**Who and why**
- Buyer: a rental firm that places machines with tomato breeders for the crossing season.
- Crossing by hand takes skilled people row after row. The firm wants a mobile robot arm that finds flowers and brushes pollen onto them.
- Units change sites often and get hard use. 150 a year.

**Work**
- Reach flowers 0.7 to 2.0 m above the rails, up to 600 mm either side of the row's middle, going straight in.
- Bring the brush within 5 mm of a flower.
- Carry 5 kg at the tool face, tool included.
- Travel at 0.5 m/s or more; cover the full height range within 75 s.
- Run on 24 V, at up to 400 W in steady work, for 3.5 hours per charge.

**Size**
- Running gear and body up to 750 mm wide and 1.7 m long.
- Parked height up to 1.1 m, for the hire van.
- Mass up to 180 kg.

**Must fit**
- Heating-pipe rails: 51 mm pipes at 550 mm centres, give or take 15 mm.
- Concrete cross path: one person moves it between rows.
- Tools to ISO 9409-1-50-4-M6; a brush with an 8 mm shank.
- The vision supplier's camera, 90 x 25 x 25 mm, 1/4-20 thread.
- The arm also bolts to the firm's bench stands: four M8 on a 132 mm circle, two 8 mm dowels.
- Control cabinet from another supplier, 475 x 423 x 268 mm, 15 kg, carried beside the arm.

**Environment and safety**
- Warm, humid, misted air; arm to IP54.
- People share the rows. It stops on touching someone at either end, on dry or wet rails, and can be stopped from every side.
- No wheel lifts when the arm stops hard.

**Service**
- Batteries and fuses come out with nobody under raised parts.
- Joints are exchanged with hand tools.

**Cost**
- A premium machine: lost rental days matter more than purchase price, but cost still counts.

## Design

## What the flowers ask of the arm

Brush and tool stand 315 mm out from the fifth axis. A flower 600 mm to the side therefore puts the wrist 285 mm from the arm's centre line. I take links of 425 and 392 mm, 817 mm together.

The worst load is 5 kg at full stretch: 5 × 9.81 × 0.94 m = 46 N m at the shoulder. The arm's own weight brings that to an estimated 104 to 114 N m.

## Low in the van, high in the crop

| Choice | Taken | Alternative | Why it loses |
|---|---|---|---|
| Height | Lifted deck | Fixed column | The highest flower needs the shoulder 1.14 m above the rails, so the parked arm stands about 1.2 m high |
| Lift | Two-stage scissor | Two-part telescopic column | 606 mm of stroke plus 200 mm of overlap puts the lowest deck near 845 mm and the cabinet's top at 1.11 m |
| Joints | Three large, three small | Six large | Motors and gears weigh 1.2 kg more each: 3.6 × 9.81 × 0.85 m = 30 N m more at the shoulder |
| Joint wiring | Through hollow shafts | Slip rings | They add wear parts, and ±360° is enough without them |

The scissor arms are 640 mm between pins. With the actuator between 470 and 770 mm, the deck stands 641 to 1247 mm above the floor. At its lowest the deck rises 3.7 mm per millimetre of actuator. An estimated 69 kg on the lift then asks 69 × 9.81 × 3.7 = 2.5 kN of a 6 kN actuator, and the controller cuts off at 3 kN. Its self-locking screw holds the height without power.

Two ties of 31.75 mm square tube close each outer scissor frame against side sway.

## Six joints from two modules

Each module is a T-shaped housing with a frameless motor, a 101:1 strain wave gear with its own crossed-roller bearing, a brake, two encoders and a drive board under the lid.

| | Axes 1–3 | Axes 4–6 |
|---|---|---|
| Motor through gear | 1.4 × 101 × 0.7 = 99 N m | 0.25 × 101 × 0.7 = 18 N m |
| Rated / peak | 98 / 150 N m | 11 / 28 N m, set by the gear |
| Needed with 5 kg | 104–114 N m at the shoulder | 5 × 9.81 × 0.125 m = 6 N m at the tool face, plus the links |

At 180°/s the motors turn 3030 rpm.

A sprung pin catches a six-armed star on the motor shaft, so a joint drops at most 60° / 101 = 0.6° before it holds. The star slips at 1.5 N m or more in a large joint. That holds 1.5 × 101 = 151 N m, and the slip protects the gear in a stop.

Port screws are M4 or M3 hexagons in a 5 mm slit, reached by a 4 mm thick open spanner; only the upper arm tube's two ends have plain holes and socket screws in the open. Keyholes let a joint come off after a twist with the screws still in place. A dog-point screw sets the zero and locks the twist. A PTFE ring and a rubber ring cover the slit at each joint.

The upper arm tube is 82.55 mm across. At its bored ends 114 N m gives 5.6 MPa, so strength doesn't set its size.

## Holding brush and camera

A worm turns both knuckles and holds the grip without power. 1.2 N m over a 40 mm link, shared by two fingers, pinches the brush with 15 N. A vee in each fingertip centres the shank. The camera sits on the tool, so it sees the flower and the brush together.

## Pipes, then concrete

Plain treads 70 mm wide run on the pipes. The flanges hang 13.5 mm below the pipes' tops and still clear them at 535 mm centres. At the mass limit a wheel carries 441 N on average, 87 mm outside its bearing on pipes at 550 mm: 38.4 N m on a 19.05 mm axle is 57 MPa, reversed at every turn. The arm at full stretch to one side adds 114 N m / 0.55 m / 2 = 104 N to a wheel, which makes it 70 MPa. So the axle has no cross hole between the wheels, and a key drives it.

The drive's 30 N m peak over a 22.9 mm sprocket radius pulls the chain with 1.3 kN. The motor mount therefore runs on as a rib, welded to floor and rear wall.

On the path, four screw jacks with swivel castors lift the wheels 15 mm.

## Making 150 a year

| Pieces | Material | Process, and what it asks |
|---|---|---|
| Housings, elbow counterpart | A356 | Sand cast, then machined; 450 housings of each size don't repay a die. Threads are sized for metal as cast |
| Lids | PC-ABS | Injection moulded; a wall near 2.2 mm over most of the crown |
| Flanges, base, wire tubes, wheels | 6061-T6 | Turned; holes drilled or milled |
| Arm tubes | 6061-T6 | Drawn tube, bored ends, bonded and pinned |
| Motor shafts | 42CrMo4 | Turned, hardened, ground |
| Coupling, gripper body, knuckles, links, fingers | 6061-T6 | Milled, the coupling turned; anodised black |
| Scissor and deck frames | S235 | Sawn box tube, welded; pin seats reamed in line afterwards |
| Chassis, covers, hatches | S235 | Laser cut, bent where needed, powder coated |
| Tyres | TPU | Moulded onto the wheels |
| Scissor bushes, rollers | Phosphor bronze | Turned |
| Joint rings | PTFE, NBR | Turned and slit; compression moulded |
| Lid, cover and hatch gaskets | Foam | Laser cut |

Motors, gears, bearings, actuator, jacks, batteries, bumpers and the trolley's electrics are bought.

## Power, stops and leads

Two 12 V, 80 Ah lithium batteries give 24 V, and a converter makes 48 V for the arm. They need a lithium charger, of up to 15 A, since its 20 A fuse shouldn't carry its full rating for hours. Supply and bus run from board to board inside the joints. The lift's cable is tied along two scissor arms, so it bends only near their pins.

Four stop buttons (handle, deck front, both deck sides) and two bumpers act on a two-channel relay. The drives brake first; 0.5 s later the contactors open.

## Assembly and service

Each joint is built and tested on the bench. The chassis takes its drive, axles, electrics, scissor and deck. The arm goes on from its base outward, then the rings, lids and tool.

Batteries and fuses leave through a 390 x 225 mm side hatch. Two cover halves slide out over the ends, under the scissor.

## Check against the brief

- **Flower range: met.** The highest flower needs 649 of 817 mm; the lowest bends the elbow about 138° of some 160° free.
- **Within 5 mm: to be tested.** Estimated side sway of 3.9 mm takes most of it, so the camera must correct.
- **5 kg: missed for continuous holding at full stretch.** The shoulder is over its 98 N m rating there, but under its 150 N m peak. With a tenth to spare it needs a motor of 1.1 × 114 / (101 × 0.7) = 1.77 N m and a stronger gear, both heavier. The wrist's 11 N m holds 49 N at up to 0.22 m from the fourth axis, less the links' share, so a 5 kg tool must be short.
- **Travel: met on measured rows,** 100 / 60 × π × 0.123 m = 0.64 m/s against 0.5 m/s; **missed** over a row's last metre and on a row's first run, where it is held to 0.3 m/s so that it can stop at the rail's end. The front brake below should allow 0.5 m/s there. **Height change: met,** 300 mm at 5 mm/s = 60 s of the 75 s allowed.
- **400 W: to be tested.** At full speed arm and travel motor together take about 200 + 180 W before losses, and losses take that past 400 W. So the control box slows the arm during travel, to 2 A at 48 V on average. With 10 A at 24 V for the travel motor and an estimated 90% from the converter, that makes 240 + 96 / 0.9 = 347 W, which leaves 53 W for computer, camera and sensors.
- **3.5 hours: met.** A steady 400 W asks for 400 × 3.5 / 0.8 / 24 = 73 Ah. The batteries' 80 Ah are 1.92 kWh, and 1.92 kWh × 0.8 / 400 W = 3.8 h. Lead ones in the same cases hold 55 Ah, enough for only 2.6 h.
- **Size: met.** 670 of 750 mm wide, 1520 of 1700 mm long. Parked with the upper arm level and the elbow fully bent, the wrist is at 641 + 89 + 392 × sin 20° = 864 mm, so the arm lies under about 1.0 m of the 1.1 m.
- **Mass: to be tested.** The budget is 119.5 kg; adding up the pieces gives nearer 140 kg, or 155 kg with the control cabinet. That leaves 25 kg for bellows, front brake and the stronger shoulder. Weigh the first unit.
- **Pipes, tool face, brush, camera: met.** At 535 mm centres a pipe reaches 30 mm inward at the depth of the flange's rim, which starts at 33 mm; at 565 mm a pipe's middle lies at most 27 mm out on a tread that ends at 40 mm. The face has four M6 on 50 mm and a 63 mm spigot, the vees hold 8 mm with 1.3 mm left between the tips, and the ball head has a 1/4-20 stud.
- **Bench stands: bolts met,** four 8.5 mm holes on 132 mm. The 8 mm dowels are drawn 120 mm apart, 10 mm off centre; the buyer must confirm their places.
- **Cabinet: open.** It fits behind the arm, 1.5 mm over each deck edge, but its fixing isn't detailed. Its bolts must be worked out to hold 15 kg in a hard stop.
- **Cross path: to be tested** with one person pushing.
- **IP54: to be tested.** On small joints the rubber ring bears on only 0.15 mm of the flange's face; a thinner slide ring must widen that. Mist can also enter the trolley's hooded vents, so relay and contactors must be checked for damp air.
- **Stopping on contact: to be tested** dry, **missed** wet. Only the rear axle brakes. Estimates are 0.14 m dry, equal to the bumper's overtravel, and 0.22 m wet, where the cushion must take the rest, 80 mm more than it has. The front axle needs a brake too: with all wheels holding, a wet stop takes about 0.22 / 2 = 0.11 m, plus part of what it rolls before the brakes bite, to be tested.
- **Stop from every side: met.** The front button sits on a plate at the deck's front edge, 0.60 m above the floor with the deck at its lowest. On the front wall it would be only 250 mm up, behind the bumper.
- **No wheel lifts: to be tested.** On pipes at 535 mm, 119.5 × 9.81 × 0.2675 m = 314 N m resists an estimated 285 N m, with joint speed halved above 0.9 m of deck height. Lead batteries, 17 kg heavier, would add 45 N m. Test with the stronger shoulder and the front brake, and ballast the chassis floor if a wheel lifts.
- **Service: met.** A battery, 216 mm high with its poles, passes the 225 mm hatch; spanners and hex keys free the joints. Base and shoulder joints come off as a pair, and so do the last two wrists.
- **Cost: not costed.** Parts and labour at 150 a year must be priced.

Two further weak spots: the scissor has no guard against trapped hands, and the tool's outside leads allow only about a quarter turn each way at the base and wrists. Turning the base from one side of the row to the other takes half a turn, so the leads need longer loops, and the control box must limit those joints. A bellows must enclose the scissor, leave the deck's three stop buttons free and still open for the covers.

The model that follows still lacks:

- **Needed before release:** bellows, front brake, cabinet bolts, stronger shoulder drive, longer tool leads, thinner slide rings in the small joints.

design.py (build123d, millimetres) builds the pieces and their assembly, and ends with product, the parts list, where each made piece names the folder of its shop programs. Its other words: bodies: what moves as one, the first standing still; joins: how the copies of a body hold; joints: a tree, each at 0 in the pose drawn; stops: copies that meet at the end of a range; loops: pins that close a linkage; couples: gears, screws, belts and cables; followers: pushed along until they touch; rolls: how it runs on the floor; springs: their two ends; cables: drawn only; order: each copy with the way it comes from, and how far; show: about six seconds of the product at work; along: threaded on before the wire is fixed; yearly: how many are made in a year; spec: the ratings, loads, sizes and flows of such a product; drives: what moves each axis; tools: tool points with their payload. Part 1 of 5:

FILE: design.py
"""Greenhouse pollination robot: a six-axis arm with gripper, brush and camera on a pipe-rail trolley with a scissor lift."""

import functools
import math
from collections import defaultdict
from types import SimpleNamespace

from build123d import *


# ---- Pose, degrees ----
BASE_YAW, UPPER_RISE, FORE_RISE, WRIST_RISE, TOOL_LEAN, TOOL_ROLL = 14.2, 40.6, 176.5, 41.6, -10, -9
SCISSOR_RISE = 26

# ---- Arm ----
SHOULDER_HEIGHT, UPPER_LENGTH, FORE_LENGTH, TOOL_REACH = 89.2, 425, 392.25, 82.3
WRIST_OFFSET = 109.15  # axis 5, sideways from axis 1
RATIO = 101  # flexspline held, circular spline turning

# lid: radius, height at the port and height opposite, for the band's foot and top and the crown's foot, knee, corner and top
# A joint module: z is its axis with the lid up and the output down
LARGE = SimpleNamespace(
    name="Large", dia=116, port_dia=115, port=68.5, out=67.35, blend=9, rim=(60, 27), room=108,
    lid=((58.9, 60, 27), (58.85, 62.3, 30), (58.2, 62.3, 30), (56.2, 64.7, 46), (54.9, 66.3, 57), (42, 67.1, 58)),
    screw=4, clear=4.5, port_pcd=102, port_holes=tuple(range(0, 360, 30)), port_screws=(0, 30, 60, 120, 150, 180, 210, 240, 300, 330), port_screw=12, port_thread=9.7,
    spigot=90, spigot_play=0.09, align=225, keyhole=9, twist=11, plate=3.05, washer=8, bright=2.35, step=112, collar=91, slide_wall=1,
    gear=110, gear_pcd=102, gear_screws=12, gear_seat=-32, gear_face=-65, brim=3, ring=21, race=92, spline=85, spline_len=10, spline_pcd=77, spline_screws=16, flex=62.6, gear_thread=8, gear_sink=5, counterbore=8,
    stator=85, stack=13, overhang=5.5, air=63, rotor=51, stack_rim=2.2, winding_room=82.6, sleeve=94, bulkhead=-18, moat=True,
    bearing=(25, 37, 7), lip=33, floor=10, rear_wall=9, cam=30, seal=(32, 42, 4), seal_plate=94, shaft_bore=20, groove=(23.9, 1.3), clip=1.2, brake_face=35, wave=32, support=35,
    tube=17.462, tube_bore=14.288, post_circle=48, post_boss=(49.5, 13), posts=(45, 135, 225, 315), screw_rise=(5, 0, 0, 5), pin_circle=36, pin_angle=90, lead_circle=38.2, lead_angle=270, lead_sleeve=(4.6, 6),
    collar_fit=0.04, preload=40, friction=180, star_root=22, disc=50, lines=2500, track=30, board=105, board_flat=42, phase_wire=2,
    sockets={"port power": (36, 7, 90), "port bus": (36, -7, 90), "tube power": (14, 21, 0), "tube bus": (24, 10, 90), "motor": (-42, 0, 90)},
    rated=98, peak=150)  # rated: 1.4 N m x 101 x 0.7; the gear bears 108 on average
SMALL = SimpleNamespace(
    name="Small", dia=76, port_dia=75, port=48, out=46.65, blend=6.5, rim=(43.5, 10), room=68,
    lid=((38.8, 43.5, 10), (38.75, 46, 13), (38.1, 46, 13), (35, 53.2, 44), (34, 55.5, 54), (24, 56.6, 54.4)),
    screw=3, clear=3.4, port_pcd=65, port_holes=(18, 54, 126, 162, 198, 234, 306, 342), port_screws=(18, 54, 126, 162, 198, 234, 306, 342), port_screw=10, port_thread=7.8,
    spigot=56, spigot_play=0.05, align=270, keyhole=6.8, twist=14, plate=2.65, washer=6, bright=1.85, step=73, collar=57, slide_wall=0.8,
    gear=70, gear_pcd=64, gear_screws=8, gear_seat=-21.5, gear_face=-44.5, brim=2.5, ring=14, race=57, spline=50, spline_len=6, spline_pcd=44, spline_screws=8, flex=35, gear_thread=6.5, gear_sink=2, counterbore=6,
    stator=50, stack=8, overhang=4, air=35, rotor=26, stack_rim=1.6, winding_room=48.4, sleeve=58, bulkhead=-11, moat=False,
    bearing=(15, 24, 5), lip=21.5, floor=8, rear_wall=6.5, cam=17, seal=(19, 27, 4), seal_plate=58, shaft_bore=11, groove=(14.3, 1.1), clip=1, brake_face=22, wave=20, support=21,
    tube=9.525, tube_bore=6.35, post_circle=27, post_boss=(27, 9), posts=(60, 180, 300), screw_rise=(0, 0, 0), pin_circle=22, pin_angle=120, lead_circle=22.7, lead_angle=155, lead_sleeve=(3.3, 4.5),
    collar_fit=0.025, preload=50, friction=45, star_root=13, disc=34, lines=1600, track=20, board=64, board_flat=24, phase_wire=1.4,
    sockets={"port power": (19.5, 6, 90), "port bus": (19.5, -5.5, 90), "tube power": (3, 20, 0), "tube bus": (13, 15, 0), "motor": (-13.75, -23.82, 150)},
    rated=11, peak=28)  # rated: what the gear bears on average; the motor gives 17
CAST_STOCK, CAST_FILLET, FLOOR_LEDGE = 1.5, 2.1, 1.2
LID_WALL, LID_GAP, LID_FLOOR, LID_POCKET, GASKET_T = 2.2, 1.3, 2.2, 6.8, 2
# On the deep side of a small lid: a raised panel, and a rib from the rim up to the screw; width, angle and two sections like the lid's
LID_PADS = ((20, 150, ((38.7, 45, 12), (37, 49, 37))), (9, 180, ((38.6, 45, 12), (36.1, 53, 44))))
POST, BOARD_T, MAGNETIC_HEAD, SPIGOT_LEN, MOUTH_STEP = 20, 1.6, 5, 5, 1
SEAL_PLATE_T, PRELOAD_ROOM, WAVE_BITE, WASHER_T, RING_STRETCH, RING_BITE, GASKET_STRETCH = 5, 1, 0.2, 0.5, 0.5, 0.3, 0.8
SPANNER_SLIT = 5  # from a keyhole plate to the housing, for a spanner 4 thick
ALIGN_DROP, ALIGN_LEN, DOG_D, DOG_LEN = 2.8, 10, 2, 1.5  # the alignment screw of each port, on its far side
TUBE_SEAT, TUBE_COLLAR, SLEEVE_LEN, SLEEVE_SINK, ROTOR_COLLAR = 0.5, (2.5, 1.5), 25, 3, 1  # the wire tube's seat and collar are so much wider than it
RETAINER_D, RETAINER_T, RETAINER_PCD, RETAINER_ANGLES = 52, 0.91, 45, (30, 150, 270)
# Brake and encoders, above the housing's floor
PIN_D, PIN_COLLAR, PIN_SINK, PIN_STROKE, SPRING_LEN, STAR_Z, STAR_T, STAR_ARMS, STAR_ARM = 4, 9, 5, 2.5, 4, 6.5, 1.52, 6, 4
PIN_TOP, NOSE_Z, POLE_TOP, POLE_GAP, PLUNGER_D, PUSH_ROD, ROD_COLLAR = 18, 15, 4, 0.2, 6, 2, (3.6, 1)
FRICTION_LEN, FRICTION_FREE, FRICTION_TURNS, FRICTION_STRIP, SUPPORT_T = 3.8, 7.8, 5, 0.4, 1  # the star's wave spring, fitted and free, and the shim over it
SHAFT_TOP, DISC_TOP, TUBE_TOP, COIL_D, COIL_H, COIL_NOSE, SOCKET_H = 18.5, 17, 30.5, 13, 12, 6, 12
TRACK_Z, TRACK_H, TRACK_GAP, TRACK_SCREW_Z, TRACK_SCREW_ANGLE = 2.4, 6, 0.5, 3.3, 205  # the magnet ring, from the board's top
SOCKET_PINS, SOCKET_PIN_HOLE = {"power": (-2.5, 2.5), "motor": (-3.5, 0, 3.5), "bus": ()}, 1.8
for s in (LARGE, SMALL):
    s.end = s.out - s.plate - SPANNER_SLIT
    s.rear_bearing = s.floor - s.rear_wall
    s.stack_top = s.rear_bearing - 1 - s.overhang
    s.stack_z = s.stack_top - s.stack
    s.front_bearing = s.gear_face - s.bearing[2]
    s.flange_floor = s.front_bearing - PRELOAD_ROOM
    s.hub_end = s.flange_floor - 5
    s.board_z = s.floor + POST
    s.board_top = s.board_z + BOARD_T
    s.lid_boss = s.board_top + POST
    s.star_top = s.floor + STAR_Z + STAR_T
    s.clip_z = s.star_top + FRICTION_LEN + SUPPORT_T
    s.gear_head = s.gear_seat - s.brim - s.ring + s.gear_sink
    s.ring_gap = s.out - s.bright - s.end + MOUTH_STEP
    s.ring_width = s.ring_gap - 0.2
    s.lead_notch = s.lead_sleeve[1] + 0.6
    s.optical_head, s.magnetic_head = s.disc / 2 - 3, s.track / 2 - 1
    s.counterbore_depth = s.screw + 0.2
    s.bearing_seat = s.bearing[1] - 0.01  # M7

BASE_D, BASE_RIM, BASE_CONE, BASE_SEAT, BASE_PCD, BASE_HOLE, BASE_NOTCH = 149, 12, 15, 9, 132, 8.5, 16
BASE_H = SHOULDER_HEIGHT - LARGE.out
BASE_CLOCK, BASE_DOWELS, BASE_LEAD_Z, BASE_LEAD_D, BASE_RELIEF = 195, ((-60, 10), (60, 10)), 6, 8, (94, 1.5)
BASE_SLOT = (10, 8.03)  # the second dowel's hole is a slot that points at the first, so their pitch may be 1 mm off
BASE_SLEEVE, COUPLING_SLEEVE = (9, 7), (5.2, 5.5)  # seats of the strain reliefs, diameter and depth
UPPER_TUBE, UPPER_WALL, UPPER_BORE, TUBE_FLANGE_T, TUBE_LAP, BOND = 82.55, 4.76, 73.6, 4, 20, 0.1
FLANGE_COLLAR, TUBE_CLOCK, TUBE_PIN, TUBE_PIN_LEN = 86, 90, 4, 8  # the pins lie on the tubes' far side
TUBE_START = TUBE_FLANGE_T + 2.5
UPPER_TUBE_LEN = UPPER_LENGTH - 2 * (LARGE.port + TUBE_START)
FORE_TUBE, FORE_WALL, FORE_BORE, FORE_START, FORE_RING = 76.2, 2.1, 72.4, 70, 9
FORE_TUBE_LEN = FORE_LENGTH - FORE_START - SMALL.port - FORE_RING
UPPER_OFFSET = LARGE.port + LARGE.out
FORE_OFFSET = WRIST_OFFSET - SMALL.port - SMALL.out
ELBOW_FACE = UPPER_OFFSET - FORE_OFFSET - LARGE.out  # the counterpart's face, from the forearm's axis
ELBOW_BACK, ELBOW_ROUND, ELBOW_WALL, ELBOW_RING, ELBOW_NECK = 47, 20, 4, 14, 60
# Tool face: ISO 9409-1-50-4-M6
FLANGE_LEN = TOOL_REACH - SMALL.out
FLANGE_SPIGOT, FLANGE_STEP, FLANGE_RECESS, FLANGE_PCD, FLANGE_DOWEL, FLANGE_FLOOR, FLANGE_SOCKET_Z = 63, 6.5, 31.5, 50, 6, -14.5, -20
TOOL_BOARD_D, TOOL_POST, TOOL_POST_Y, TOOL_BUS_AT = 48, 3, 19.5, (-17, 0)

# ---- Tool: z along its axis from the tool face, x along the camera bar, the fingers open along y ----
COUPLING_D, COUPLING_TOP, COUPLING_BORE, COUPLING_LEAD_Z = 75, 12, 26, 3
PALM_X, PALM_Y, PALM_SHOULDER, PALM_HEAD, PALM_TOP, PALM_SLOPE, PALM_SLOT, PALM_FLOOR = 52, 75, 34, 26, 68, (20, 59), 13.1, 47
PALM_BLEND, PALM_SEAM, FINGER_EDGE = 7.94, (1, 0.5), 1.2
PALM_SCREWS, PALM_SEAT = (39, 14), 20
KNUCKLE_AT, LINK_AT, LINK_LEN, LINK_T, FINGER_PIN, FINGER_SWING = (14, 60), (31, 53), 40, 12.7, 4, 50
KNUCKLE_R, LINK_R, WORM_WHEEL_T, WORM_MODULE, WORM_RATIO, WORM_BACKLASH, DRIVE_PIN = 7.5, 4.5, 5, 0.8, 23, 0.08, 5
WORM_WHEEL_D = WORM_MODULE * WORM_RATIO
WORM_D = 2 * KNUCKLE_AT[0] - WORM_WHEEL_D
THRUST, CAP_T, CAP_W, CAP_SCREW_X, GRIP_BOSS = (4, 9, 4), 3.04, 13, 9.8, (10, 1)
WORM_SHIM, WORM_PLAY = (4, 8, 0.5), 0.1  # the shim is chosen from 0.3 to 0.7 thick, for that end play at most
GRIP_MOTOR_D, GRIP_MOTOR_LEN, GRIP_MOTOR_FACE, GRIP_MOTOR_PCD = 22, 38, 44, 17
FINGER_X, FINGER_Y, FINGER_Z, FINGER_SLOT_Z = 24, (7, 39), (87, 135), 113
TIP_X, TIP_Y, TIP_BLADE, TIP_FOOT, TIP_TOP, TIP_SCREWS = 17.5, (0.6, 27), 11, 147, 186, ((-4.5, 21.5), (4.5, 21.5))
BRUSH_SHANK, BRUSH_FOOT, BRUSH_NECK, BRUSH_TIP, BRUSH_D = 7.938, 152, 196, 233, 21
BAR, BAR_WALL, BAR_X, BAR_Z, BAR_SCREW_X = 28.575, 3.175, (-36, 152), 20.6, 20
BAR_Y = -(PALM_Y + BAR) / 2
BRACKET_T, BRACKET_X, BRACKET_Y, BRACKET_TOP, BRACKET_SCREWS = 3.04, (55, 98), (-59, -4), 80, (63, 81)
CAMERA_AT, CAMERA_LEN, CAMERA_H, CAMERA_BACK = (41, -20, 61), 90, 25, 5.5
STRAP_T, LEAD_D = 1.2, 4.5

DECK_W, DECK_L, DECK_FRONT, DECK_T, DECK_INSET, DECK_HOLE = 420, 860, -118, 3.04, 2, (193, 26)
TUBE_H, TUBE_W, TUBE_WALL, TUBE_INSIDE_R = 38.1, 19.05, 1.6, 0.9
PLUG_HEAD = 2.5
SPACER_D, SPACER_LEN, SPACER_HOLE = 12, 18, 12.5  # keeps a corner bolt from crushing the rail
DECK_EDGE = DECK_T + TUBE_W
DECK_ENDS, DECK_RIBS = (DECK_FRONT + TUBE_W / 2, DECK_FRONT + DECK_L - TUBE_W / 2), (85, 400)
PAD_T, PAD_X, PLATE_T = 9.53, 180, 4.76
PIVOT_Y, PIVOT_DROP, PIVOT_D, PIVOT_HOLE, BUSH_D, BUSH_FLANGE = -85, 55, 12, 12.2, 16, 5
ARM_LEN, ARM_END, ARM_WALL, INNER_X, WELD_PLAY = 640, 20, 2.4, 143, 0.35
SHIM = (12, 18, 1)  # two on each pin; the fitter moves them from side to side to take up 1 mm of weld pull either way
SHIM_T = SHIM[2]
OUTER_X = INNER_X + TUBE_W + 2 * BUSH_FLANGE + WELD_PLAY + SHIM_T
LONG_GRIP, SHORT_GRIP = (solid + 3 * WELD_PLAY + 2 * SHIM_T for solid in (2 * (TUBE_W + BUSH_FLANGE), TUBE_W + BUSH_FLANGE + 2 * PLATE_T))
CROSS, CROSS_WALL, CROSS_AT, TIE, TIE_AT, TIE_END, RAM_AT = 25.4, 2.4, 270, 31.75, 170, 375, 220
RAM_SHUT, RAM_STROKE, RAM_EYE, RAM_ROD, RAM_PIN, RAM_HOLE = 470, 300, 28, 25, 10, 10.2
RAM_GRIP = RAM_EYE + 2 * PLATE_T + 3 * WELD_PLAY
ROLLER_D, ROLLER_W, SKIRT_X, SKIRT_Y, SKIRT_DEPTH, TRACK_X = 30, 9.6, 186.5, (-75, 690), 88, 161
LIFT_LEAD, CLIP_Y, CLIP_Z, CLIP_LEG, CLIP_T, DECK_STOP = 10, (370, 60), -30, 12, 1, (215, -62)  # on the skirts
FRONT_STOP_Z, STOP_PLATE = -40, (50, 56, 4)  # 0.6 m above the floor with the deck at its lowest; the plate's width, height and middle over the button
# ---- Trolley, for 51 mm pipes at 550 centres, give or take 15 ----
GAUGE, WHEEL_D, TREAD_D, TYRE_T, WHEEL_HUB, WHEEL_HUB_LEN = 550, 150, 123, 6, 40, 20
WHEEL_BACK, FLANGE_FACE, WHEEL_WEB, TREAD_END = -50, -30, 15, 40  # outward from the pipe's middle
AXLE_D, AXLE_Y, AXLE_Z = 19.05, (-90, 710), WHEEL_D / 2
AXLE_LEN = GAUGE + 2 * (TREAD_END + WHEEL_HUB_LEN)
WHEEL_PIN_X = (AXLE_LEN - WHEEL_HUB_LEN) / 2
TUB_X, TUB_Y, TUB_Z, TUB_T, TUB_BEND, TUB_FLANGE = 173, (-190, 810), (35, 320), 3.04, 3.2, 50
TUB_MID, TUB_LEN, TUB_FLOOR = sum(TUB_Y) / 2, TUB_Y[1] - TUB_Y[0], TUB_Z[0] + TUB_T
COVER_X, COVER_T, COVER_SCREWS, COVER_START = 141, 1.52, (230, 470), 18  # from the tub's middle toward each end
BRIDGE_W, BRIDGE_SCREW, GROMMET_X, GROMMET_HOLE = 80, (90, 29), -70, 14
COVER_SCREW_X, CLINCH_HOLE, FOOT_RISE, FOAM_GAP = 134, 6.4, 52, 1.4
HOOD_GAP, HOOD_DROP, HOOD_BEND, DRAIN_D, DRAIN_GRID = 6, 35, 2, 10, (280, 920)
HATCH, HATCH_Z, HATCH_LAP, HATCH_T = (390, 225), 175.5, 21, 1.9
JACK_Y, JACK_X, JACK_BOLTS, JACK_BOLT_Z, JACK_PLATE, JACK_TRAVEL, CASTOR_D = 262, 72, (54, 90), 225, 6, 50, 75
HANDLE_D, HANDLE_WALL, HANDLE_X, HANDLE_Z, HANDLE_BEND, PANEL_Z, PANEL_H = 25.4, 1.6, 157, (150, 885), 65, 780, 60
UNIT_BOLTS, UNIT_HOLE, UNIT_FOOT, UNIT_RING, GRUB_Z, GRUB_ANGLES = 90, 11, 12, 28.2, 28.8, (-60, 60)  # UCFL 204
CHAIN_PITCH, SPROCKET_TEETH, CHAIN_LINKS, CHAIN_X, CHAIN_RISE = 9.525, 15, 40, 100, 25
CHAIN_CENTRES = (CHAIN_LINKS - SPROCKET_TEETH) * CHAIN_PITCH / 2
SPROCKET_R = CHAIN_PITCH / 2 / math.sin(math.pi / SPROCKET_TEETH)
SPROCKET_HUB, SPROCKET_PIN_X, HUB_SCREW_Z, HUB_SCREW_ANGLES = (34, 22), CHAIN_X + 13, 11, (0, 90)
AXLE_KEY, KEYWAY_DEPTH, KEYWAY_R, HUB_KEYWAY_DEPTH = (20, 6, 6), 3.5, 0.25, 2.8  # DIN 6885 A
KEY_X, KEY_FLOOR = CHAIN_X + HUB_SCREW_Z, AXLE_D / 2 - KEYWAY_DEPTH
HUB_SCREW_TIPS = (KEY_FLOOR + AXLE_KEY[2], AXLE_D / 2)  # one on the key, one on the axle
MOTOR_Y, MOTOR_Z = AXLE_Y[1] - CHAIN_CENTRES * math.cos(math.radians(CHAIN_RISE)), AXLE_Z + CHAIN_CENTRES * math.sin(math.radians(CHAIN_RISE))
MOTOR_FACE, MOTOR_D, MOTOR_PCD, MOTOR_SHAFT, MOUNT_T, MOUNT_W = 78, 80, 65, 15, 6.35, 110
RIB_TOP, RIB_HOLE, RIB_SNIPE = 100, 26, 8  # the motor mount's rib, its hole for the axle and its corner over the tray's bend
BATTERY, BATTERY_Y, HOLD_T, HOLD_BEND, HOLD_W, HOLD_FOOT = (229, 138, 210), (221, 359), 1.9, 2, 60, 23
# The cases are sold at +-2 mm in each size, so foam pads hold them on every side and from above, squeezed by a third: by 2 to 6 mm at those limits
FOAM_PAD, BAY_GAP, TOP_PADS, LEG_PAD_Z = (50, 20, 12), 8, (85, 115), 40
HOLD_SCREW_Y = BATTERY[1] + BAY_GAP + 16
# A safety bumper across each end, wider than the wheels' treads, on a channel that also holds a sensor over one pipe
BUMPER, BUMPER_Z, BUMPER_RAIL, BUMPER_STUDS, BUMPER_STUD_LEN, BUMPER_LEAD = (660, 200, 70), 70, 4, (-235, -60, 60, 235), 14, (-20, 28)
CARRIER_LEN, CARRIER_DEPTH, CARRIER_TOP, CARRIER_LEG, CARRIER_SCREWS = 600, 60, 90, 40, (-150, -20, 20, 150)
# The electrics stand on spacers, off the floor: size, fixing holes, and where each copy stands
STANDOFF, STUD_LEN = 12, {4: 25, 5: 12}
BOXES = {"Motor controller": ((116, 90, 38), (130, 80), [(-48, 62)]), "Step-up converter": ((116, 70, 40), (130, 60), [(-48, -28)]), "Contactor": ((44, 44, 60), (0, 56), [(52, 70), (98, 70)]),
         "Safety relay": ((23, 80, 100), (0, 92), [(72, -20)]), "Fuse box": ((80, 50, 45), (92, 0), [(60, 492)])}
OUTLET_AT, CHARGE_AT, KEY_AT = (-90, 210), (-90, 140), (0, 210)  # x and z on the end walls
HANDLE_GLANDS, SENSOR_GLAND, BUMPER_GLAND = ((110, 230), (70, 230)), (110, 130), (70, 130)  # the last two lie at -x on the front wall
VENTS, VENT = [(x, TUB_Z[1] - 18) for x in (-100, 0, 100)], (70, 5)

FOOT_Z = TUB_Z[1] + FOOT_RISE
STAGE, SPAN = ARM_LEN * math.sin(math.radians(SCISSOR_RISE)), ARM_LEN * math.cos(math.radians(SCISSOR_RISE))
DECK_Z = FOOT_Z + 2 * STAGE + PIVOT_DROP


def scissor_span(ram):
    """How far the rollers stand from the fixed pins when the actuator is that long."""
    return ARM_LEN * math.sqrt(1 - (ram ** 2 - (2 * RAM_AT) ** 2) / (ARM_LEN * (ARM_LEN + 4 * RAM_AT)))


SLOT_Y = (PIVOT_Y + scissor_span(RAM_SHUT + RAM_STROKE) - 3, PIVOT_Y + scissor_span(RAM_SHUT) + 3)

# ---- Shared features ----
PITCH = {2: 0.4, 3: 0.5, 4: 0.7, 5: 0.8, 6: 1, 8: 1.25, 10: 1.5}
UP, DOWN = (Align.CENTER, Align.CENTER, Align.MIN), (Align.CENTER, Align.CENTER, Align.MAX)
X, Y, Z = Vector(1, 0, 0), Vector(0, 1, 0), Vector(0, 0, 1)
FLIP = Rot(180, 0, 0)


def polar(radius, *angles):
    return [(radius * math.cos(math.radians(a)), radius * math.sin(math.radians(a))) for a in angles]


def evenly(count, start=0.0):
    return [start + 360 * k / count for k in range(count)]


def corners(profile):
    """(radius, z) of a turned profile that is given as (diameter, z) or (diameter, z, chamfer)."""
    points, out = [Vector(p[0] / 2, p[1]) for p in profile], []
    for k, (here, given) in enumerate(zip(points, profile)):
        ends = [here + (points[(k + way) % len(points)] - here).normalized() * given[2] for way in (-1, 1)] if len(given) > 2 else [here]
        out += [(e.X, e.Y) for e in ends]
    return out


def half_section(profile):
    return Face(Wire.make_polygon([(r, 0, z) for r, z in corners(profile)]))


def ring_profile(bore, outside, low, high, edge=0.0):
    return [(d, z, edge) if edge else (d, z) for d, z in ((bore, low), (outside, low), (outside, high), (bore, high))]


def turned(profile):
    with BuildPart() as piece:
        revolve(half_section(profile), Axis.Z)
    return piece.part


def sink(d, depth):
    """A plain hole, down from each current location."""
    Cylinder(d / 2, depth, align=DOWN, mode=Mode.SUBTRACT)


def drill_depth(d, depth):
    return depth + 3 * PITCH[d]


def tap(d, depth):
    """A blind thread with its tap drill's run-out."""
    sink(d, depth)
    sink(round(d - PITCH[d] + 0.01, 1), drill_depth(d, depth))


def keyholes(s):
    """Each screw's head enters at the round end, and a twist takes its shank to the other."""
    with BuildSketch(mode=Mode.PRIVATE) as holes:
        for a in s.port_screws:
            with BuildLine(mode=Mode.PRIVATE):
                arc = CenterArc((0, 0), s.port_pcd / 2, a, s.twist)
            SlotArc(arc, s.clear)
        with Locations(*polar(s.port_pcd / 2, *(a + s.twist for a in s.port_screws))):
            Circle(s.keyhole / 2)
    return holes.sketch


# ---- Joint housings and lids ----
def rim_plane(s, lift=0.0):
    """The slanted face that the lid sits on: high at the port, low opposite."""
    slope = (s.rim[0] - s.rim[1]) / s.dia
    return Plane((0, 0, sum(s.rim) / 2 + lift), x_dir=(1, 0, slope), z_dir=(-slope, 0, 1))


def tee(s):
    """Barrel and port with their blend, both longer than the housing."""
    with BuildPart() as skin:
        Cylinder(s.dia / 2, s.dia + 50)
        with Locations(Plane.YZ):
            Cylinder(s.port_dia / 2, s.port + 15, align=UP)
        fillet(skin.edges().filter_by(GeomType.BSPLINE), s.blend)
    return skin.part


def cored_room(s, past):
    """The lid's room, the moat round the motor and the port's passage, as cast. past: how far it runs out of the housing."""
    floor, top = s.floor + CAST_STOCK, s.rim[0] + past
    with BuildSketch(Plane.XZ) as half:
        with Locations((0, floor)):
            Rectangle(s.room / 2, top - floor, align=Align.MIN)
        if s.moat:
            with Locations((s.sleeve / 2, s.bulkhead)):
                Rectangle((s.room - s.sleeve) / 2, top - s.bulkhead, align=Align.MIN)
        fillet(half.vertices().group_by(Axis.Y)[0].filter_by(lambda v: v.X > 1), CAST_FILLET)
    with BuildPart() as room:
        with Locations(Plane.YZ):
            Cylinder(s.spigot / 2 - CAST_STOCK, s.port + past, align=UP)
        with Locations((0, 0, s.bulkhead)):
            Cylinder(s.dia / 2 + 0.5, s.dia, align=DOWN, mode=Mode.SUBTRACT)  # round the gear
            Cylinder(s.sleeve / 2, floor - s.bulkhead, align=UP, mode=Mode.SUBTRACT)  # round the motor
        revolve(half.sketch, Axis.Z)
        with Locations(*[(x, y, s.bulkhead) for x, y in polar(s.post_boss[0], *s.posts)]):
            Cylinder(s.post_boss[1] / 2, floor - s.bulkhead, align=UP, mode=Mode.SUBTRACT)
    return room.part


def housing_bores(s):
    """From the mouth inward: gear, seal plate, stator, windings, rear bearing and its lip."""
    seat, plate = s.gear_seat, s.gear_seat + SEAL_PLATE_T
    return [(0, -s.end), (s.gear + 1, -s.end), (s.gear, 0.5 - s.end), (s.gear, seat), (s.seal_plate, seat, 0.3), (s.seal_plate, plate), (s.stator + 0.05, plate, 0.5),
            (s.stator + 0.05, s.stack_top), (s.winding_room, s.stack_top), (s.winding_room, s.rear_bearing), (s.bearing_seat, s.rear_bearing, 0.3),
            (s.bearing_seat, s.rear_bearing + s.bearing[2]), (s.lip, s.rear_bearing + s.bearing[2]), (s.lip, s.floor),
            (s.room - 2 * FLOOR_LEDGE, s.floor), (s.room - 2 * FLOOR_LEDGE, s.floor + 3), (0, s.floor + 3)]


def pilot_bore(s):
    """The seat of an output flange's spigot, down from the face at z = 0."""
    return [(0, 0), (s.spigot + 1, 0), (s.spigot, -0.5), (s.spigot, -SPIGOT_LEN - 1), (0, -SPIGOT_LEN - 1)]


def align_seat(s, d):
    """On the diameter d under a port's face at z = 0, looking out along the alignment screw."""
    return Rot(0, 0, s.align) * Location(Plane((d / 2, 0, -ALIGN_DROP), z_dir=X))


def align_thread(s):
    with Locations(align_seat(s, s.port_dia + 2)):
        sink(3, (s.port_dia - s.spigot) / 2 + 2)


def port_plane(s):
    return Plane((s.port, 0, 0), x_dir=Z, z_dir=X)


def gear_holes(s):
    return polar(s.gear_pcd / 2, *evenly(s.gear_screws, 180 / s.gear_screws))


RETAINER_SCREWS = polar(RETAINER_PCD / 2, *RETAINER_ANGLES)


def housing(s):
    skin, room, pilot = tee(s), cored_room(s, 5), turned(pilot_bore(s))
    with BuildPart() as case:
        add(skin)
        split(bisect_by=Plane.XY.offset(-s.end), keep=Keep.TOP)
        split(bisect_by=port_plane(s), keep=Keep.BOTTOM)
        split(bisect_by=rim_plane(s), keep=Keep.BOTTOM)
        add(room, mode=Mode.SUBTRACT)
        revolve(half_section(housing_bores(s)), Axis.Z, mode=Mode.SUBTRACT)
        with Locations(port_plane(s)):
            add(pilot, mode=Mode.SUBTRACT)
            with Locations(*polar(s.port_pcd / 2, *s.port_holes)):
                tap(s.screw, s.port_thread)
            align_thread(s)
        revolve(half_section(ring_profile(s.step, 2 * s.port + 2, -s.end, MOUTH_STEP - s.end)), Axis.Z, mode=Mode.SUBTRACT)  # the slide ring runs on this step
        with Locations(*[Pos(x, y, s.gear_seat) * FLIP for x, y in gear_holes(s)]):
            tap(s.screw, s.gear_thread)
        with Locations((0, 0, s.floor)):
            with Locations(*polar(s.post_circle, *s.posts)):
                tap(3, 7)
            with Locations(*polar(s.pin_circle, s.pin_angle)):
                sink(PIN_D, PIN_SINK)
            with Locations(*polar(s.lead_circle, s.lead_angle)):
                sink(s.lead_sleeve[0], s.rear_wall + 1.5)
                sink(s.lead_sleeve[1] + 0.1, SLEEVE_SINK)
            if s is LARGE:
                with Locations(*RETAINER_SCREWS):
                    sink(3, s.rear_wall)
    return case.part


def lid_oval(s, radius, near, far):
    """A slanted section that is a circle seen along the axis; near and far: its height over the housing's wall at the port and opposite."""
    slope = (near - far) / s.dia
    return Wire([Edge.make_ellipse(radius * math.hypot(1, slope), radius, Plane((0, 0, (near + far) / 2), x_dir=(1, 0, slope), z_dir=(-slope, 0, 1)))])


def lid_body(s, wall=0.0):
    """The lid's crown, or the room under a wall of that thickness."""
    foot, knee, corner, top = (Vector(row) - Vector(inward) * wall for row, inward in zip(s.lid[2:], ((1, 0, 0), (1, 0.4, 0.4), (1, 1, 1), (0.4, 1, 1))))
    if wall:
        foot = Vector(foot.X + 0.3, s.rim[0] - 1, s.rim[1] - 1)
    shoulder = Edge.make_bezier(knee, corner, top)
    return Solid.make_loft([lid_oval(s, *foot), lid_oval(s, *knee)], ruled=True) + Solid.make_loft([lid_oval(s, *(shoulder @ (k / 8))) for k in range(9)])


def lid_seats(s):
    return [(x, y, s.lid_boss + LID_FLOOR + rise) for (x, y), rise in zip(polar(s.post_circle, *s.posts), s.screw_rise)]


def lid_outside(s):
    """Band, crown, panel and rib as one solid."""
    (r, near, far), top = s.lid[:2]
    with BuildPart() as body:
        add(Solid.make_loft([lid_oval(s, r, near + LID_GAP, far + LID_GAP), lid_oval(s, *top)], ruled=True))
        add(lid_body(s))
        for width, angle, rows in LID_PADS * (s is SMALL):
            with BuildPart(mode=Mode.ADD):
                add(Solid.make_loft([lid_oval(s, *row) for row in rows], ruled=True))
                with BuildSketch(Plane.YZ.rotated((0, 0, angle)).offset(s.dia / 2 + 2)):
                    Trapezoid(width + 2, 50, 88.5, align=(Align.CENTER, Align.MIN))
                extrude(amount=-12, mode=Mode.INTERSECT)
    return body.part


def lid_notches(s, width, sunk):
    """From each screw out through the crown's edge, widening upward."""
    with BuildPart() as notches:
        for (_, _, seat), angle in zip(lid_seats(s), s.posts):
            with BuildSketch(Plane.XY.offset(seat - sunk)):
                with PolarLocations(s.post_circle + 8, 1, angle):
                    SlotCenterToCenter(16, width)
            extrude(amount=15, taper=-2)
    return notches.part


def lid_feet(s):
    """They stand on the posts."""
    return [Pos(x, y, s.lid_boss) * Cone(3.8, 4.2, seat - s.lid_boss - 0.2, align=UP, mode=Mode.PRIVATE) for x, y, seat in lid_seats(s)]


def lid_room(s):
    return lid_body(s, LID_WALL) - lid_notches(s, LID_POCKET + 3.4, LID_FLOOR - 0.3)


def lid_pockets(s):
    notches = lid_notches(s, LID_POCKET, 0)
    with BuildPart() as pockets:
        add(notches)
        for x, y, seat in lid_seats(s):
            with Locations((x, y, s.lid_boss)):
                Cone(1.7, 1.8, seat - s.lid_boss, align=UP)
    return pockets.part


def lid(s):
    outside, room, feet, pockets = lid_outside(s), lid_room(s), lid_feet(s), lid_pockets(s)
    with BuildPart() as cap:
        add(outside)
        add(room, mode=Mode.SUBTRACT)
        add(feet)
        add(pockets, mode=Mode.SUBTRACT)
    return cap.part


def lid_gasket(s):
    """Closed-cell EPDM foam"""
    stretch = math.hypot(1, (s.rim[0] - s.rim[1]) / s.dia)
    with BuildPart() as gasket:
        with BuildSketch():
            for r, mode in ((s.dia / 2, Mode.ADD), (s.room / 2 + 0.5, Mode.SUBTRACT)):
                Ellipse(r * stretch, r, mode=mode)
        extrude(amount=GASKET_T)
    return gasket.part


# ---- Made pieces inside a joint ----
def shaft_profile(s):
    journal, top, rotor_end, cam_end = s.bearing[0] + 0.004, s.floor + SHAFT_TOP, s.stack_top + 2, s.gear_face + s.spline_len
    seat, land, groove = s.rotor - 0.03, s.seal[0], s.clip_z + s.clip
    return [(s.shaft_bore, s.front_bearing), (journal, s.front_bearing, 0.4), (journal, s.gear_face), (s.cam + 0.03, s.gear_face, 0.3), (s.cam + 0.03, cam_end), (land, cam_end, 0.5),
            (land, s.stack_z - 2), (seat, s.stack_z - 2, 0.5), (seat, rotor_end), (seat + 2, rotor_end), (seat + 2, rotor_end + ROTOR_COLLAR), (s.cam, rotor_end + ROTOR_COLLAR), (s.cam, s.rear_bearing),
            (journal, s.rear_bearing), (journal, groove - s.groove[1]), (s.groove[0], groove - s.groove[1]), (s.groove[0], groove), (journal, groove), (journal, top, 0.4), (s.shaft_bore, top)]


def seal_plate_profile(s):
    low, high = s.gear_seat, s.gear_seat + SEAL_PLATE_T
    return [(s.seal[1], low, 0.4), (s.seal_plate - 0.05, low), (s.seal_plate - 0.05, high, 0.4), (s.seal[0] + 3, high), (s.seal[0] + 3, low + s.seal[2]), (s.seal[1], low + s.seal[2])]


def output_profile(s):
    face, nose, plate, seat = -s.out, -s.out - SPIGOT_LEN, s.plate - s.out, s.bearing[1] + 0.01
    bore, hub, back = s.tube + TUBE_SEAT, s.bearing[1] + 5, s.flange_floor - 2
    return [(bore, s.hub_end, 0.3), (s.tube + 5, s.hub_end, 0.5), (s.tube + 5, back), (hub, back, 0.5), (hub, nose), (s.spigot - s.spigot_play, nose, 0.5), (s.spigot - s.spigot_play, face),
            (s.port_dia, face), (s.port_dia, face + s.bright), (s.step, face + s.bright), (s.step, plate), (s.collar, plate), (s.collar, plate + 2), (s.spline + 0.02, plate + 2, 0.5),
            (s.spline + 0.02, s.gear_face), (seat, s.gear_face, 0.3), (seat, s.flange_floor), (bore, s.flange_floor, 0.3)]


def spline_holes(s):
    return polar(s.spline_pcd / 2, *evenly(s.spline_screws, 180 / s.spline_screws))


def output_flange(s):
    slots = keyholes(s)
    with BuildPart() as flange:
        revolve(half_section(output_profile(s)), Axis.Z)
        extrude(slots.moved(Pos(0, 0, -s.out)), amount=s.plate, dir=Z, mode=Mode.SUBTRACT)
        with Locations(*[Pos(x, y, -s.out - SPIGOT_LEN) * FLIP for x, y in spline_holes(s)]):
            sink(s.counterbore, s.counterbore_depth)
            sink(s.clear, s.gear_face + s.out + SPIGOT_LEN)
        with Locations(Pos(0, 0, -s.out) * align_seat(s, s.spigot)):
            sink(DOG_D + 0.1, DOG_LEN + 0.5)
    return flange.part


def wire_tube_profile(s):
    """Pressed into the output flange up to its collar, which squares it; z = 0 is the collar's face. Both mouths are eased for the wires."""
    seat, collar, low, top = s.tube + TUBE_SEAT + 0.04, s.tube + TUBE_COLLAR[0], -TUBE_COLLAR[1], s.floor + TUBE_TOP - s.hub_end
    return [(s.tube_bore, low, 0.8), (collar, low), (collar, 0), (seat, 0), (seat, 4.7), (s.tube, 5.5), (s.tube, top, 0.4), (s.tube_bore, top, 0.5)]


def make_bearing_retainer():
    """Holds a large joint's rear bearing against its lip: the wave generator thrusts both ways, with up to 120 N. A small one's 40 N stay under its preload spring."""
    with BuildPart() as retainer:
        with BuildSketch():
            Circle(RETAINER_D / 2)
            Circle(LARGE.lip / 2, mode=Mode.SUBTRACT)
            with Locations(*RETAINER_SCREWS):
                Circle(1.7, mode=Mode.SUBTRACT)
        extrude(amount=RETAINER_T)
    return retainer.part


def tube(outside, wall, length):
    with BuildPart() as piece:
        with BuildSketch():
            Circle(outside / 2)
            Circle(outside / 2 - wall, mode=Mode.SUBTRACT)
        extrude(amount=length)
    return piece.part


def brake_collar_profile(s):
    """Pressed on the shaft, down to the rear bearing's inner ring; the star slips on its face."""
    bore, low, high = s.bearing[0] + 0.004 - s.collar_fit, s.rear_bearing + s.bearing[2], s.floor + STAR_Z
    return [(bore, low, 0.3), (s.bearing[0] + 3, low), (s.bearing[0] + 3, high - 2), (s.brake_face, high - 2), (s.brake_face, high), (bore, high, 0.3)]


def star_tip(s):
    return s.pin_circle - PIN_D / 2 - 0.5


def brake_star(s):
    with BuildPart() as star:
        with BuildSketch() as outline:
            Circle(s.star_root)
            with PolarLocations(0, STAR_ARMS):
                Rectangle(s.pin_circle, STAR_ARM, align=(Align.MIN, Align.CENTER))
            Circle(star_tip(s), mode=Mode.INTERSECT)
            fillet(outline.vertices().filter_by(lambda v: abs(math.hypot(v.X, v.Y) - s.star_root) < 0.01 and abs(v.Y) > 0.01), 1.5)
            Circle(s.bearing[0] / 2 + 0.15, mode=Mode.SUBTRACT)
        extrude(amount=STAR_T)
    return star.part


def brake_pin_profile():
    """From the housing's floor, pushed down by the solenoid's rod: the lower collar rises between the star's arms, the upper one stops at the solenoid's nose."""
    stem, stop = PIN_D - 0.12, NOSE_Z - PIN_STROKE
    return [(0, -PIN_SINK), (stem, -PIN_SINK, 0.3), (stem, SPRING_LEN), (PIN_COLLAR, SPRING_LEN), (PIN_COLLAR, SPRING_LEN + 1.5), (stem, SPRING_LEN + 1.5), (stem, stop - 1.5),
            (COIL_NOSE, stop - 1.5), (COIL_NOSE, stop), (stem, stop), (stem, PIN_TOP, 0.3), (0, PIN_TOP)]


def make_brake_pin():
    return turned(brake_pin_profile())


BRAKE_SPRING = dict(wire=0.3, outer=5.2, active_coils=4, free_length=8.5, fitted_length=SPRING_LEN)  # 0.35 N with the pin up, 0.8 N with it down


def make_brake_spring():
    return tube(BRAKE_SPRING["outer"], BRAKE_SPRING["wire"], SPRING_LEN)


def board_holes(s):
    """x, y and diameter: tube guide, coil's nose, posts."""
    return [(0, 0, s.tube + 2), (*polar(s.pin_circle, s.pin_angle)[0], COIL_NOSE + 0.2), *((x, y, 3.2) for x, y in polar(s.post_circle, *s.posts))]


def drive_board(s):
    with BuildPart() as board:
        with BuildSketch():
            Circle(s.board / 2)
            with Locations((s.board_flat, 0)):  # the wires to the port pass here
                Rectangle(s.board, s.board, align=(Align.MIN, Align.CENTER), mode=Mode.SUBTRACT)
            with PolarLocations(s.lead_circle + s.board / 2, 1, s.lead_angle):  # open to the rim, so the board lifts off the motor's leads and their plug
                SlotCenterToCenter(s.board, s.lead_notch, mode=Mode.SUBTRACT)
            for x, y, d in board_holes(s):
                with Locations((x, y)):
                    Circle(d / 2, mode=Mode.SUBTRACT)
            for use, (x, y, angle) in s.sockets.items():
                for pin in SOCKET_PINS[use.split()[-1]]:
                    with Locations(Pos(x, y) * Rot(0, 0, angle) * Pos(pin, 0)):
                        Circle(SOCKET_PIN_HOLE / 2, mode=Mode.SUBTRACT)
        extrude(amount=BOARD_T)
    return board.part


def tube_guide_profile(s):
    """Pressed into the board, z = 0 on its top: it centres board and read head on the wire tube, before the upper posts clamp the board. The press narrows its bore."""
    bore, shank, brim, low, high = s.tube + 0.25, s.tube + 2.09, s.tube + 3.2, -BOARD_T - 0.4, TRACK_Z - 0.1
    return [(bore, low, 0.3), (shank, low, 0.3), (shank, 0), (brim, 0), (brim, high), (bore, high)]


def slide_ring_profile(s):
    return ring_profile(s.step + 0.1, s.step + 0.1 + 2 * s.slide_wall, 0, s.ring_width)


SLIT = 1.6  # the slide ring opens here to go over the tightened screws


def slide_ring(s):
    with BuildPart() as ring:
        revolve(half_section(slide_ring_profile(s)), Axis.Z)
        Box(s.dia, SLIT, s.ring_width, align=(Align.MIN, Align.CENTER, Align.MIN), mode=Mode.SUBTRACT)
    return ring.part


def flat_ring_profile(s):
    """Stretched over the slide ring; it is wider than its gap, so its edges seal on the flange and on the housing."""
    seat = s.step + 0.1 + 2 * s.slide_wall
    return ring_profile(seat - RING_STRETCH, seat + 2, 0, s.ring_gap + RING_BITE)


def make_large_housing():
    return housing(LARGE)


def make_small_housing():
    return housing(SMALL)


def make_large_lid():
    return lid(LARGE)


def make_small_lid():
    return lid(SMALL)


def make_large_lid_gasket():
    return lid_gasket(LARGE)


def make_small_lid_gasket():
    return lid_gasket(SMALL)


def make_large_motor_shaft():
    return turned(shaft_profile(LARGE))


def make_small_motor_shaft():
    return turned(shaft_profile(SMALL))


def make_large_seal_plate():
    return turned(seal_plate_profile(LARGE))


def make_small_seal_plate():
    return turned(seal_plate_profile(SMALL))


def make_large_output_flange():
    return output_flange(LARGE)


def make_small_output_flange():
    return output_flange(SMALL)


def make_large_wire_tube():
    return turned(wire_tube_profile(LARGE))


def make_small_wire_tube():
    return turned(wire_tube_profile(SMALL))


def make_large_brake_collar():
    return turned(brake_collar_profile(LARGE))


def make_small_brake_collar():
    return turned(brake_collar_profile(SMALL))


def make_large_brake_star():
    return brake_star(LARGE)


def make_small_brake_star():
    return brake_star(SMALL)


def make_large_drive_board():
    return drive_board(LARGE)


def make_small_drive_board():
    return drive_board(SMALL)


def make_large_tube_guide():
    return turned(tube_guide_profile(LARGE))


def make_small_tube_guide():
    return turned(tube_guide_profile(SMALL))


def make_large_slide_ring():
    return slide_ring(LARGE)


def make_small_slide_ring():
    return slide_ring(SMALL)


def make_large_flat_ring():
    return turned(flat_ring_profile(LARGE))


def make_small_flat_ring():
    return turned(flat_ring_profile(SMALL))


# ---- Base, tubes, elbow and tool flange ----
def base_profile():
    return [(BASE_RELIEF[0], 0), (BASE_D, 0), (BASE_D, BASE_RIM), (LARGE.port_dia, BASE_CONE), (LARGE.port_dia, BASE_H), (LARGE.spigot, BASE_H, 0.5), (LARGE.spigot, BASE_RELIEF[1]), BASE_RELIEF]


BASE_BOLTS = polar(BASE_PCD / 2, *evenly(4, 45))


def make_base():
    with BuildPart() as base:
        revolve(half_section(base_profile()), Axis.Z)
        with BuildSketch(Plane.XY.offset(BASE_SEAT)):
            with PolarLocations(BASE_PCD / 2 + 10, 4, 45):
                SlotCenterToCenter(20, BASE_NOTCH)
        extrude(amount=BASE_H, mode=Mode.SUBTRACT)
        with Locations(*[(x, y, BASE_SEAT) for x, y in BASE_BOLTS]):
            sink(BASE_HOLE, BASE_SEAT)
        with Locations(*[(x, y, BASE_H) for x, y in polar(LARGE.port_pcd / 2, *(a + BASE_CLOCK for a in LARGE.port_screws))]):
            tap(LARGE.screw, LARGE.port_thread)
        with Locations(Pos(0, 0, BASE_H) * Rot(0, 0, BASE_CLOCK)):
            align_thread(LARGE)
        with Locations(Pos(*BASE_DOWELS[0]) * FLIP):
            sink(8.02, 8)
            sink(7.8, 9)
        with BuildSketch():
            with Locations(BASE_DOWELS[1]):
                SlotOverall(*BASE_SLOT)
        extrude(amount=8, mode=Mode.SUBTRACT)
        with Locations(Plane((0, BASE_D / 2, BASE_LEAD_Z), z_dir=Y)):  # supply cable
            sink(BASE_LEAD_D, BASE_D / 2)
            sink(*BASE_SLEEVE)
    return base.part


def tube_flange_profile():
    """z = 0 is the face on the port; the long spigot is bonded in the tube."""
    lap, bore, pilot, end = UPPER_BORE - BOND, UPPER_BORE - 6.6, LARGE.spigot - 0.04, TUBE_START + TUBE_LAP
    return [(LARGE.spigot - 6, -SPIGOT_LEN), (pilot, -SPIGOT_LEN, 0.5), (pilot, 0), (LARGE.port_dia, 0), (LARGE.port_dia, TUBE_FLANGE_T, 0.6), (FLANGE_COLLAR, TUBE_FLANGE_T), (FLANGE_COLLAR, TUBE_START, 0.6),
            (lap, TUBE_START), (lap, end, 0.8), (bore, end), (bore, 0), (LARGE.spigot - 6, 0)]


def pin_seat(d, z, angle=0):
    """Where a pin through the wall clocks a tube on its spigot while the bond cures."""
    return Rot(0, 0, angle) * Location(Plane((d / 2, 0, z), z_dir=X))

def make_tube_flange():
    with BuildPart() as flange:
        revolve(half_section(tube_flange_profile()), Axis.Z)
        with Locations(*[(x, y, TUBE_FLANGE_T) for x, y in polar(LARGE.port_pcd / 2, *LARGE.port_screws)]):
            sink(LARGE.clear, TUBE_FLANGE_T)
        with Locations(Rot(0, 0, -TUBE_CLOCK) * align_seat(LARGE, LARGE.spigot)):
            sink(DOG_D + 0.1, 4)
        with Locations(pin_seat(UPPER_BORE, TUBE_START + TUBE_LAP / 2, TUBE_CLOCK)):
            sink(TUBE_PIN + 0.03, TUBE_PIN_LEN)
    return flange.part


def link_tube_profile(outside, wall, bore, length):
    """Faced to length and bored at both ends for the spigots."""
    raw, deep = outside - 2 * wall, TUBE_LAP + 1
    return [(bore, 0, 0.4), (outside, 0), (outside, length), (bore, length, 0.4), (bore, length - deep), (raw, length - deep), (raw, deep), (bore, deep)]


def link_tube(outside, wall, bore, length):
    with BuildPart() as link:
        revolve(half_section(link_tube_profile(outside, wall, bore, length)), Axis.Z)
        with Locations(*[pin_seat(outside, z) for z in (TUBE_LAP / 2, length - TUBE_LAP / 2)]):
            sink(TUBE_PIN - 0.02, TUBE_PIN_LEN)
    return link.part


def make_upper_arm_tube():
    return link_tube(UPPER_TUBE, UPPER_WALL, UPPER_BORE, UPPER_TUBE_LEN)


def make_forearm_tube():
    return link_tube(FORE_TUBE, FORE_WALL, FORE_BORE, FORE_TUBE_LEN)


FORE_LAP = FORE_BORE - BOND
FORE_GROOVE = (SMALL.plate, SMALL.plate + SPANNER_SLIT)  # the screws' heads lie in it, under the gasket


def forearm_end_profile():
    s, (low, high) = SMALL, FORE_GROOVE
    return [(s.spigot - 6, -SPIGOT_LEN), (s.spigot - 0.04, -SPIGOT_LEN, 0.5), (s.spigot - 0.04, 0), (s.port_dia, 0), (s.port_dia, s.bright), (s.step, s.bright), (s.step, low), (s.collar, low),
            (s.collar, high), (FORE_TUBE - 0.4, high), (FORE_TUBE - 0.4, FORE_RING), (FORE_LAP, FORE_RING), (FORE_LAP, FORE_RING + TUBE_LAP, 0.8), (FORE_LAP - 5, FORE_RING + TUBE_LAP),
            (FORE_LAP - 5, FORE_RING + 2), (s.spigot - 6, FORE_RING + 2)]


def make_forearm_end():
    slots = keyholes(SMALL)
    with BuildPart() as end:
        revolve(half_section(forearm_end_profile()), Axis.Z)
        extrude(slots, amount=SMALL.plate, dir=Z, mode=Mode.SUBTRACT)
        with Locations(align_seat(SMALL, SMALL.spigot)):
            sink(DOG_D + 0.1, 4)
        with Locations(pin_seat(FORE_BORE, FORE_RING + TUBE_LAP / 2)):
            sink(TUBE_PIN + 0.03, TUBE_PIN_LEN)
    return end.part


def forearm_gasket_profile():
    return ring_profile(SMALL.step - GASKET_STRETCH, FORE_TUBE, 0, FORE_GROOVE[1] - SMALL.bright + RING_BITE)


def make_forearm_gasket():
    return turned(forearm_gasket_profile())


def elbow_dome(radius, low, back, round_, cored=False):
    with BuildSketch(Plane.XZ, mode=Mode.PRIVATE) as half:
        Polygon((0, low), (radius, low), (radius, back - 3), (0, back), align=None)
        if cored:
            fillet(half.vertices().group_by(Axis.Y)[0].sort_by(Axis.X)[-1], CAST_FILLET)
        fillet(half.vertices().group_by(Axis.X)[-1].sort_by(Axis.Y)[-1], round_)
    return half.sketch


def elbow_skin(past=0.0):
    """The counterpart from outside, up to the tube's shoulder: z is the elbow's axis, x the forearm's. past: added at the face and the shoulder. Its back is"""
    dome = elbow_dome(LARGE.port_dia / 2, -ELBOW_FACE - past, ELBOW_BACK, ELBOW_ROUND)
    with BuildPart() as skin:
        revolve(dome.rotate(Axis.Z, 180), Axis.Z)
        with Locations(Plane.YZ):
            Cone(FORE_TUBE / 2 + 2.5, FORE_TUBE / 2 + 0.4, FORE_START + past, align=UP)
        fillet(skin.edges().filter_by(GeomType.BSPLINE), 6)
    return skin.part


def elbow_room(past):
    dome = elbow_dome(LARGE.port_dia / 2 - ELBOW_WALL, ELBOW_RING - ELBOW_FACE, ELBOW_BACK - ELBOW_WALL, ELBOW_ROUND - ELBOW_WALL, True)
    with BuildPart() as room:
        revolve(dome.rotate(Axis.Z, 180), Axis.Z)
        with Locations((0, 0, -ELBOW_FACE - past)):
            Cylinder(LARGE.spigot / 2 - CAST_STOCK, ELBOW_RING + past + 1, align=UP)
        with Locations(Plane.YZ):
            Cylinder(ELBOW_NECK / 2, FORE_START + TUBE_LAP + past, align=UP)
    return room.part


def make_elbow_counterpart():
    skin, room, pilot = elbow_skin(), elbow_room(1), turned(pilot_bore(LARGE))
    spigot = turned([(0, 0), (FORE_LAP, 0), (FORE_LAP, TUBE_LAP, 0.8), (0, TUBE_LAP)])
    with BuildPart() as elbow:
        add(skin)
        with Locations(Plane.YZ.offset(FORE_START)):
            add(spigot)
        add(room, mode=Mode.SUBTRACT)
        with Locations((FORE_START + TUBE_LAP / 2, 0, FORE_BORE / 2)):
            sink(TUBE_PIN + 0.03, TUBE_PIN_LEN)
        with Locations(Pos(0, 0, -ELBOW_FACE) * FLIP):
            add(pilot, mode=Mode.SUBTRACT)
            with Locations(*polar(LARGE.port_pcd / 2, *LARGE.port_screws)):
                tap(LARGE.screw, LARGE.port_thread)
            align_thread(LARGE)
    return elbow.part


def tool_flange_profile():
    recess = -FLANGE_STEP
    return [(0, FLANGE_FLOOR), (SMALL.spigot, FLANGE_FLOOR), (SMALL.spigot, -FLANGE_LEN, 0.5), (SMALL.port_dia, -FLANGE_LEN), (SMALL.port_dia, recess, 1), (FLANGE_SPIGOT - 0.02, recess),
            (FLANGE_SPIGOT - 0.02, 0, 0.8), (FLANGE_RECESS, 0, 0.5), (FLANGE_RECESS, recess), (0, recess)]


FLANGE_BOLTS = polar(FLANGE_PCD / 2, *evenly(4, 45))
TOOL_POSTS = [(0, TOOL_POST_Y), (0, -TOOL_POST_Y)]
SOCKET_FLAT, SOCKET_FLAT_W = SMALL.port_dia / 2 - 2, 15.875


def make_tool_flange():
    with BuildPart() as flange:
        revolve(half_section(tool_flange_profile()), Axis.Z)
        with Locations(*FLANGE_BOLTS):
            tap(6, 8.5)
        with Locations((FLANGE_PCD / 2, 0)):
            sink(FLANGE_DOWEL, 6.5)
            sink(FLANGE_DOWEL - 0.2, 7.5)
        with Locations(*[Pos(x, y, -FLANGE_LEN) * FLIP for x, y in polar(SMALL.port_pcd / 2, *SMALL.port_screws)]):
            tap(SMALL.screw, SMALL.port_thread)
        with Locations(Pos(0, 0, -FLANGE_LEN) * FLIP):
            align_thread(SMALL)
        with Locations(*[Pos(x, y, FLANGE_FLOOR) * FLIP for x, y in TOOL_POSTS]):
            tap(3, 7)
        with Locations(Plane((SOCKET_FLAT, 0, FLANGE_SOCKET_Z), x_dir=Y, z_dir=X)):  # M8 tool socket on its flat
            Box(SMALL.port_dia, SOCKET_FLAT_W, 3, align=UP, mode=Mode.SUBTRACT)
            sink(8, 12)
    return flange.part


def make_tool_board():
    with BuildPart() as board:
        with BuildSketch():
            Circle(TOOL_BOARD_D / 2)
            with Locations(*TOOL_POSTS):
                Circle(1.6, mode=Mode.SUBTRACT)
        extrude(amount=BOARD_T)
    return board.part


# ---- Gripper and camera mount ----
PALM_BOLTS = [(i * PALM_SCREWS[0] / 2, k * PALM_SCREWS[1] / 2) for i in (-1, 1) for k in (-1, 1)]
COUPLING_SEAT = 5.5


def coupling_profile():
    """Its recess takes the 63 mm spigot of ISO 9409-1-50-4-M6."""
    return [(COUPLING_BORE, 0), (FLANGE_SPIGOT + 0.03, 0), (FLANGE_SPIGOT + 0.03, 0.3 - FLANGE_STEP, 0.5), (COUPLING_D, 0.3 - FLANGE_STEP), (COUPLING_D, COUPLING_TOP, 0.5), (COUPLING_BORE, COUPLING_TOP, 0.5)]


def make_coupling():
    with BuildPart() as coupling:
        revolve(half_section(coupling_profile()), Axis.Z)
        with Locations(*[(x, y, COUPLING_TOP) for x, y in FLANGE_BOLTS]):
            sink(11, COUPLING_TOP - COUPLING_SEAT)
            sink(6.6, COUPLING_TOP)
        with Locations(*[(x, y, COUPLING_TOP) for x, y in PALM_BOLTS]):
            sink(4, COUPLING_TOP)
        with Locations((FLANGE_PCD / 2, 0, COUPLING_TOP)):
            sink(FLANGE_DOWEL + 0.03, COUPLING_TOP)
        with Locations(Plane((0, -COUPLING_D / 2, COUPLING_LEAD_Z), z_dir=-Y)):
            sink(4.3, COUPLING_D / 2)
            sink(*COUPLING_SLEEVE)
    return coupling.part


PALM_PINS = [(k * y, z) for y, z in (KNUCKLE_AT, LINK_AT) for k in (-1, 1)]
CAP_SCREWS = [(k * CAP_SCREW_X, 0) for k in (-1, 1)]


def make_worm_cap():
    """Takes the worm's thrust, 130 N at the rated grip, steadies the shaft's end and covers the mesh"""
    with BuildPart() as cap:
        with BuildSketch():
            RectangleRounded(PALM_HEAD, CAP_W, 2)
            Circle(THRUST[0] / 2 + 0.05, mode=Mode.SUBTRACT)
            with Locations(*CAP_SCREWS):
                Circle(1.6, mode=Mode.SUBTRACT)
        extrude(amount=CAP_T)
    return cap.part
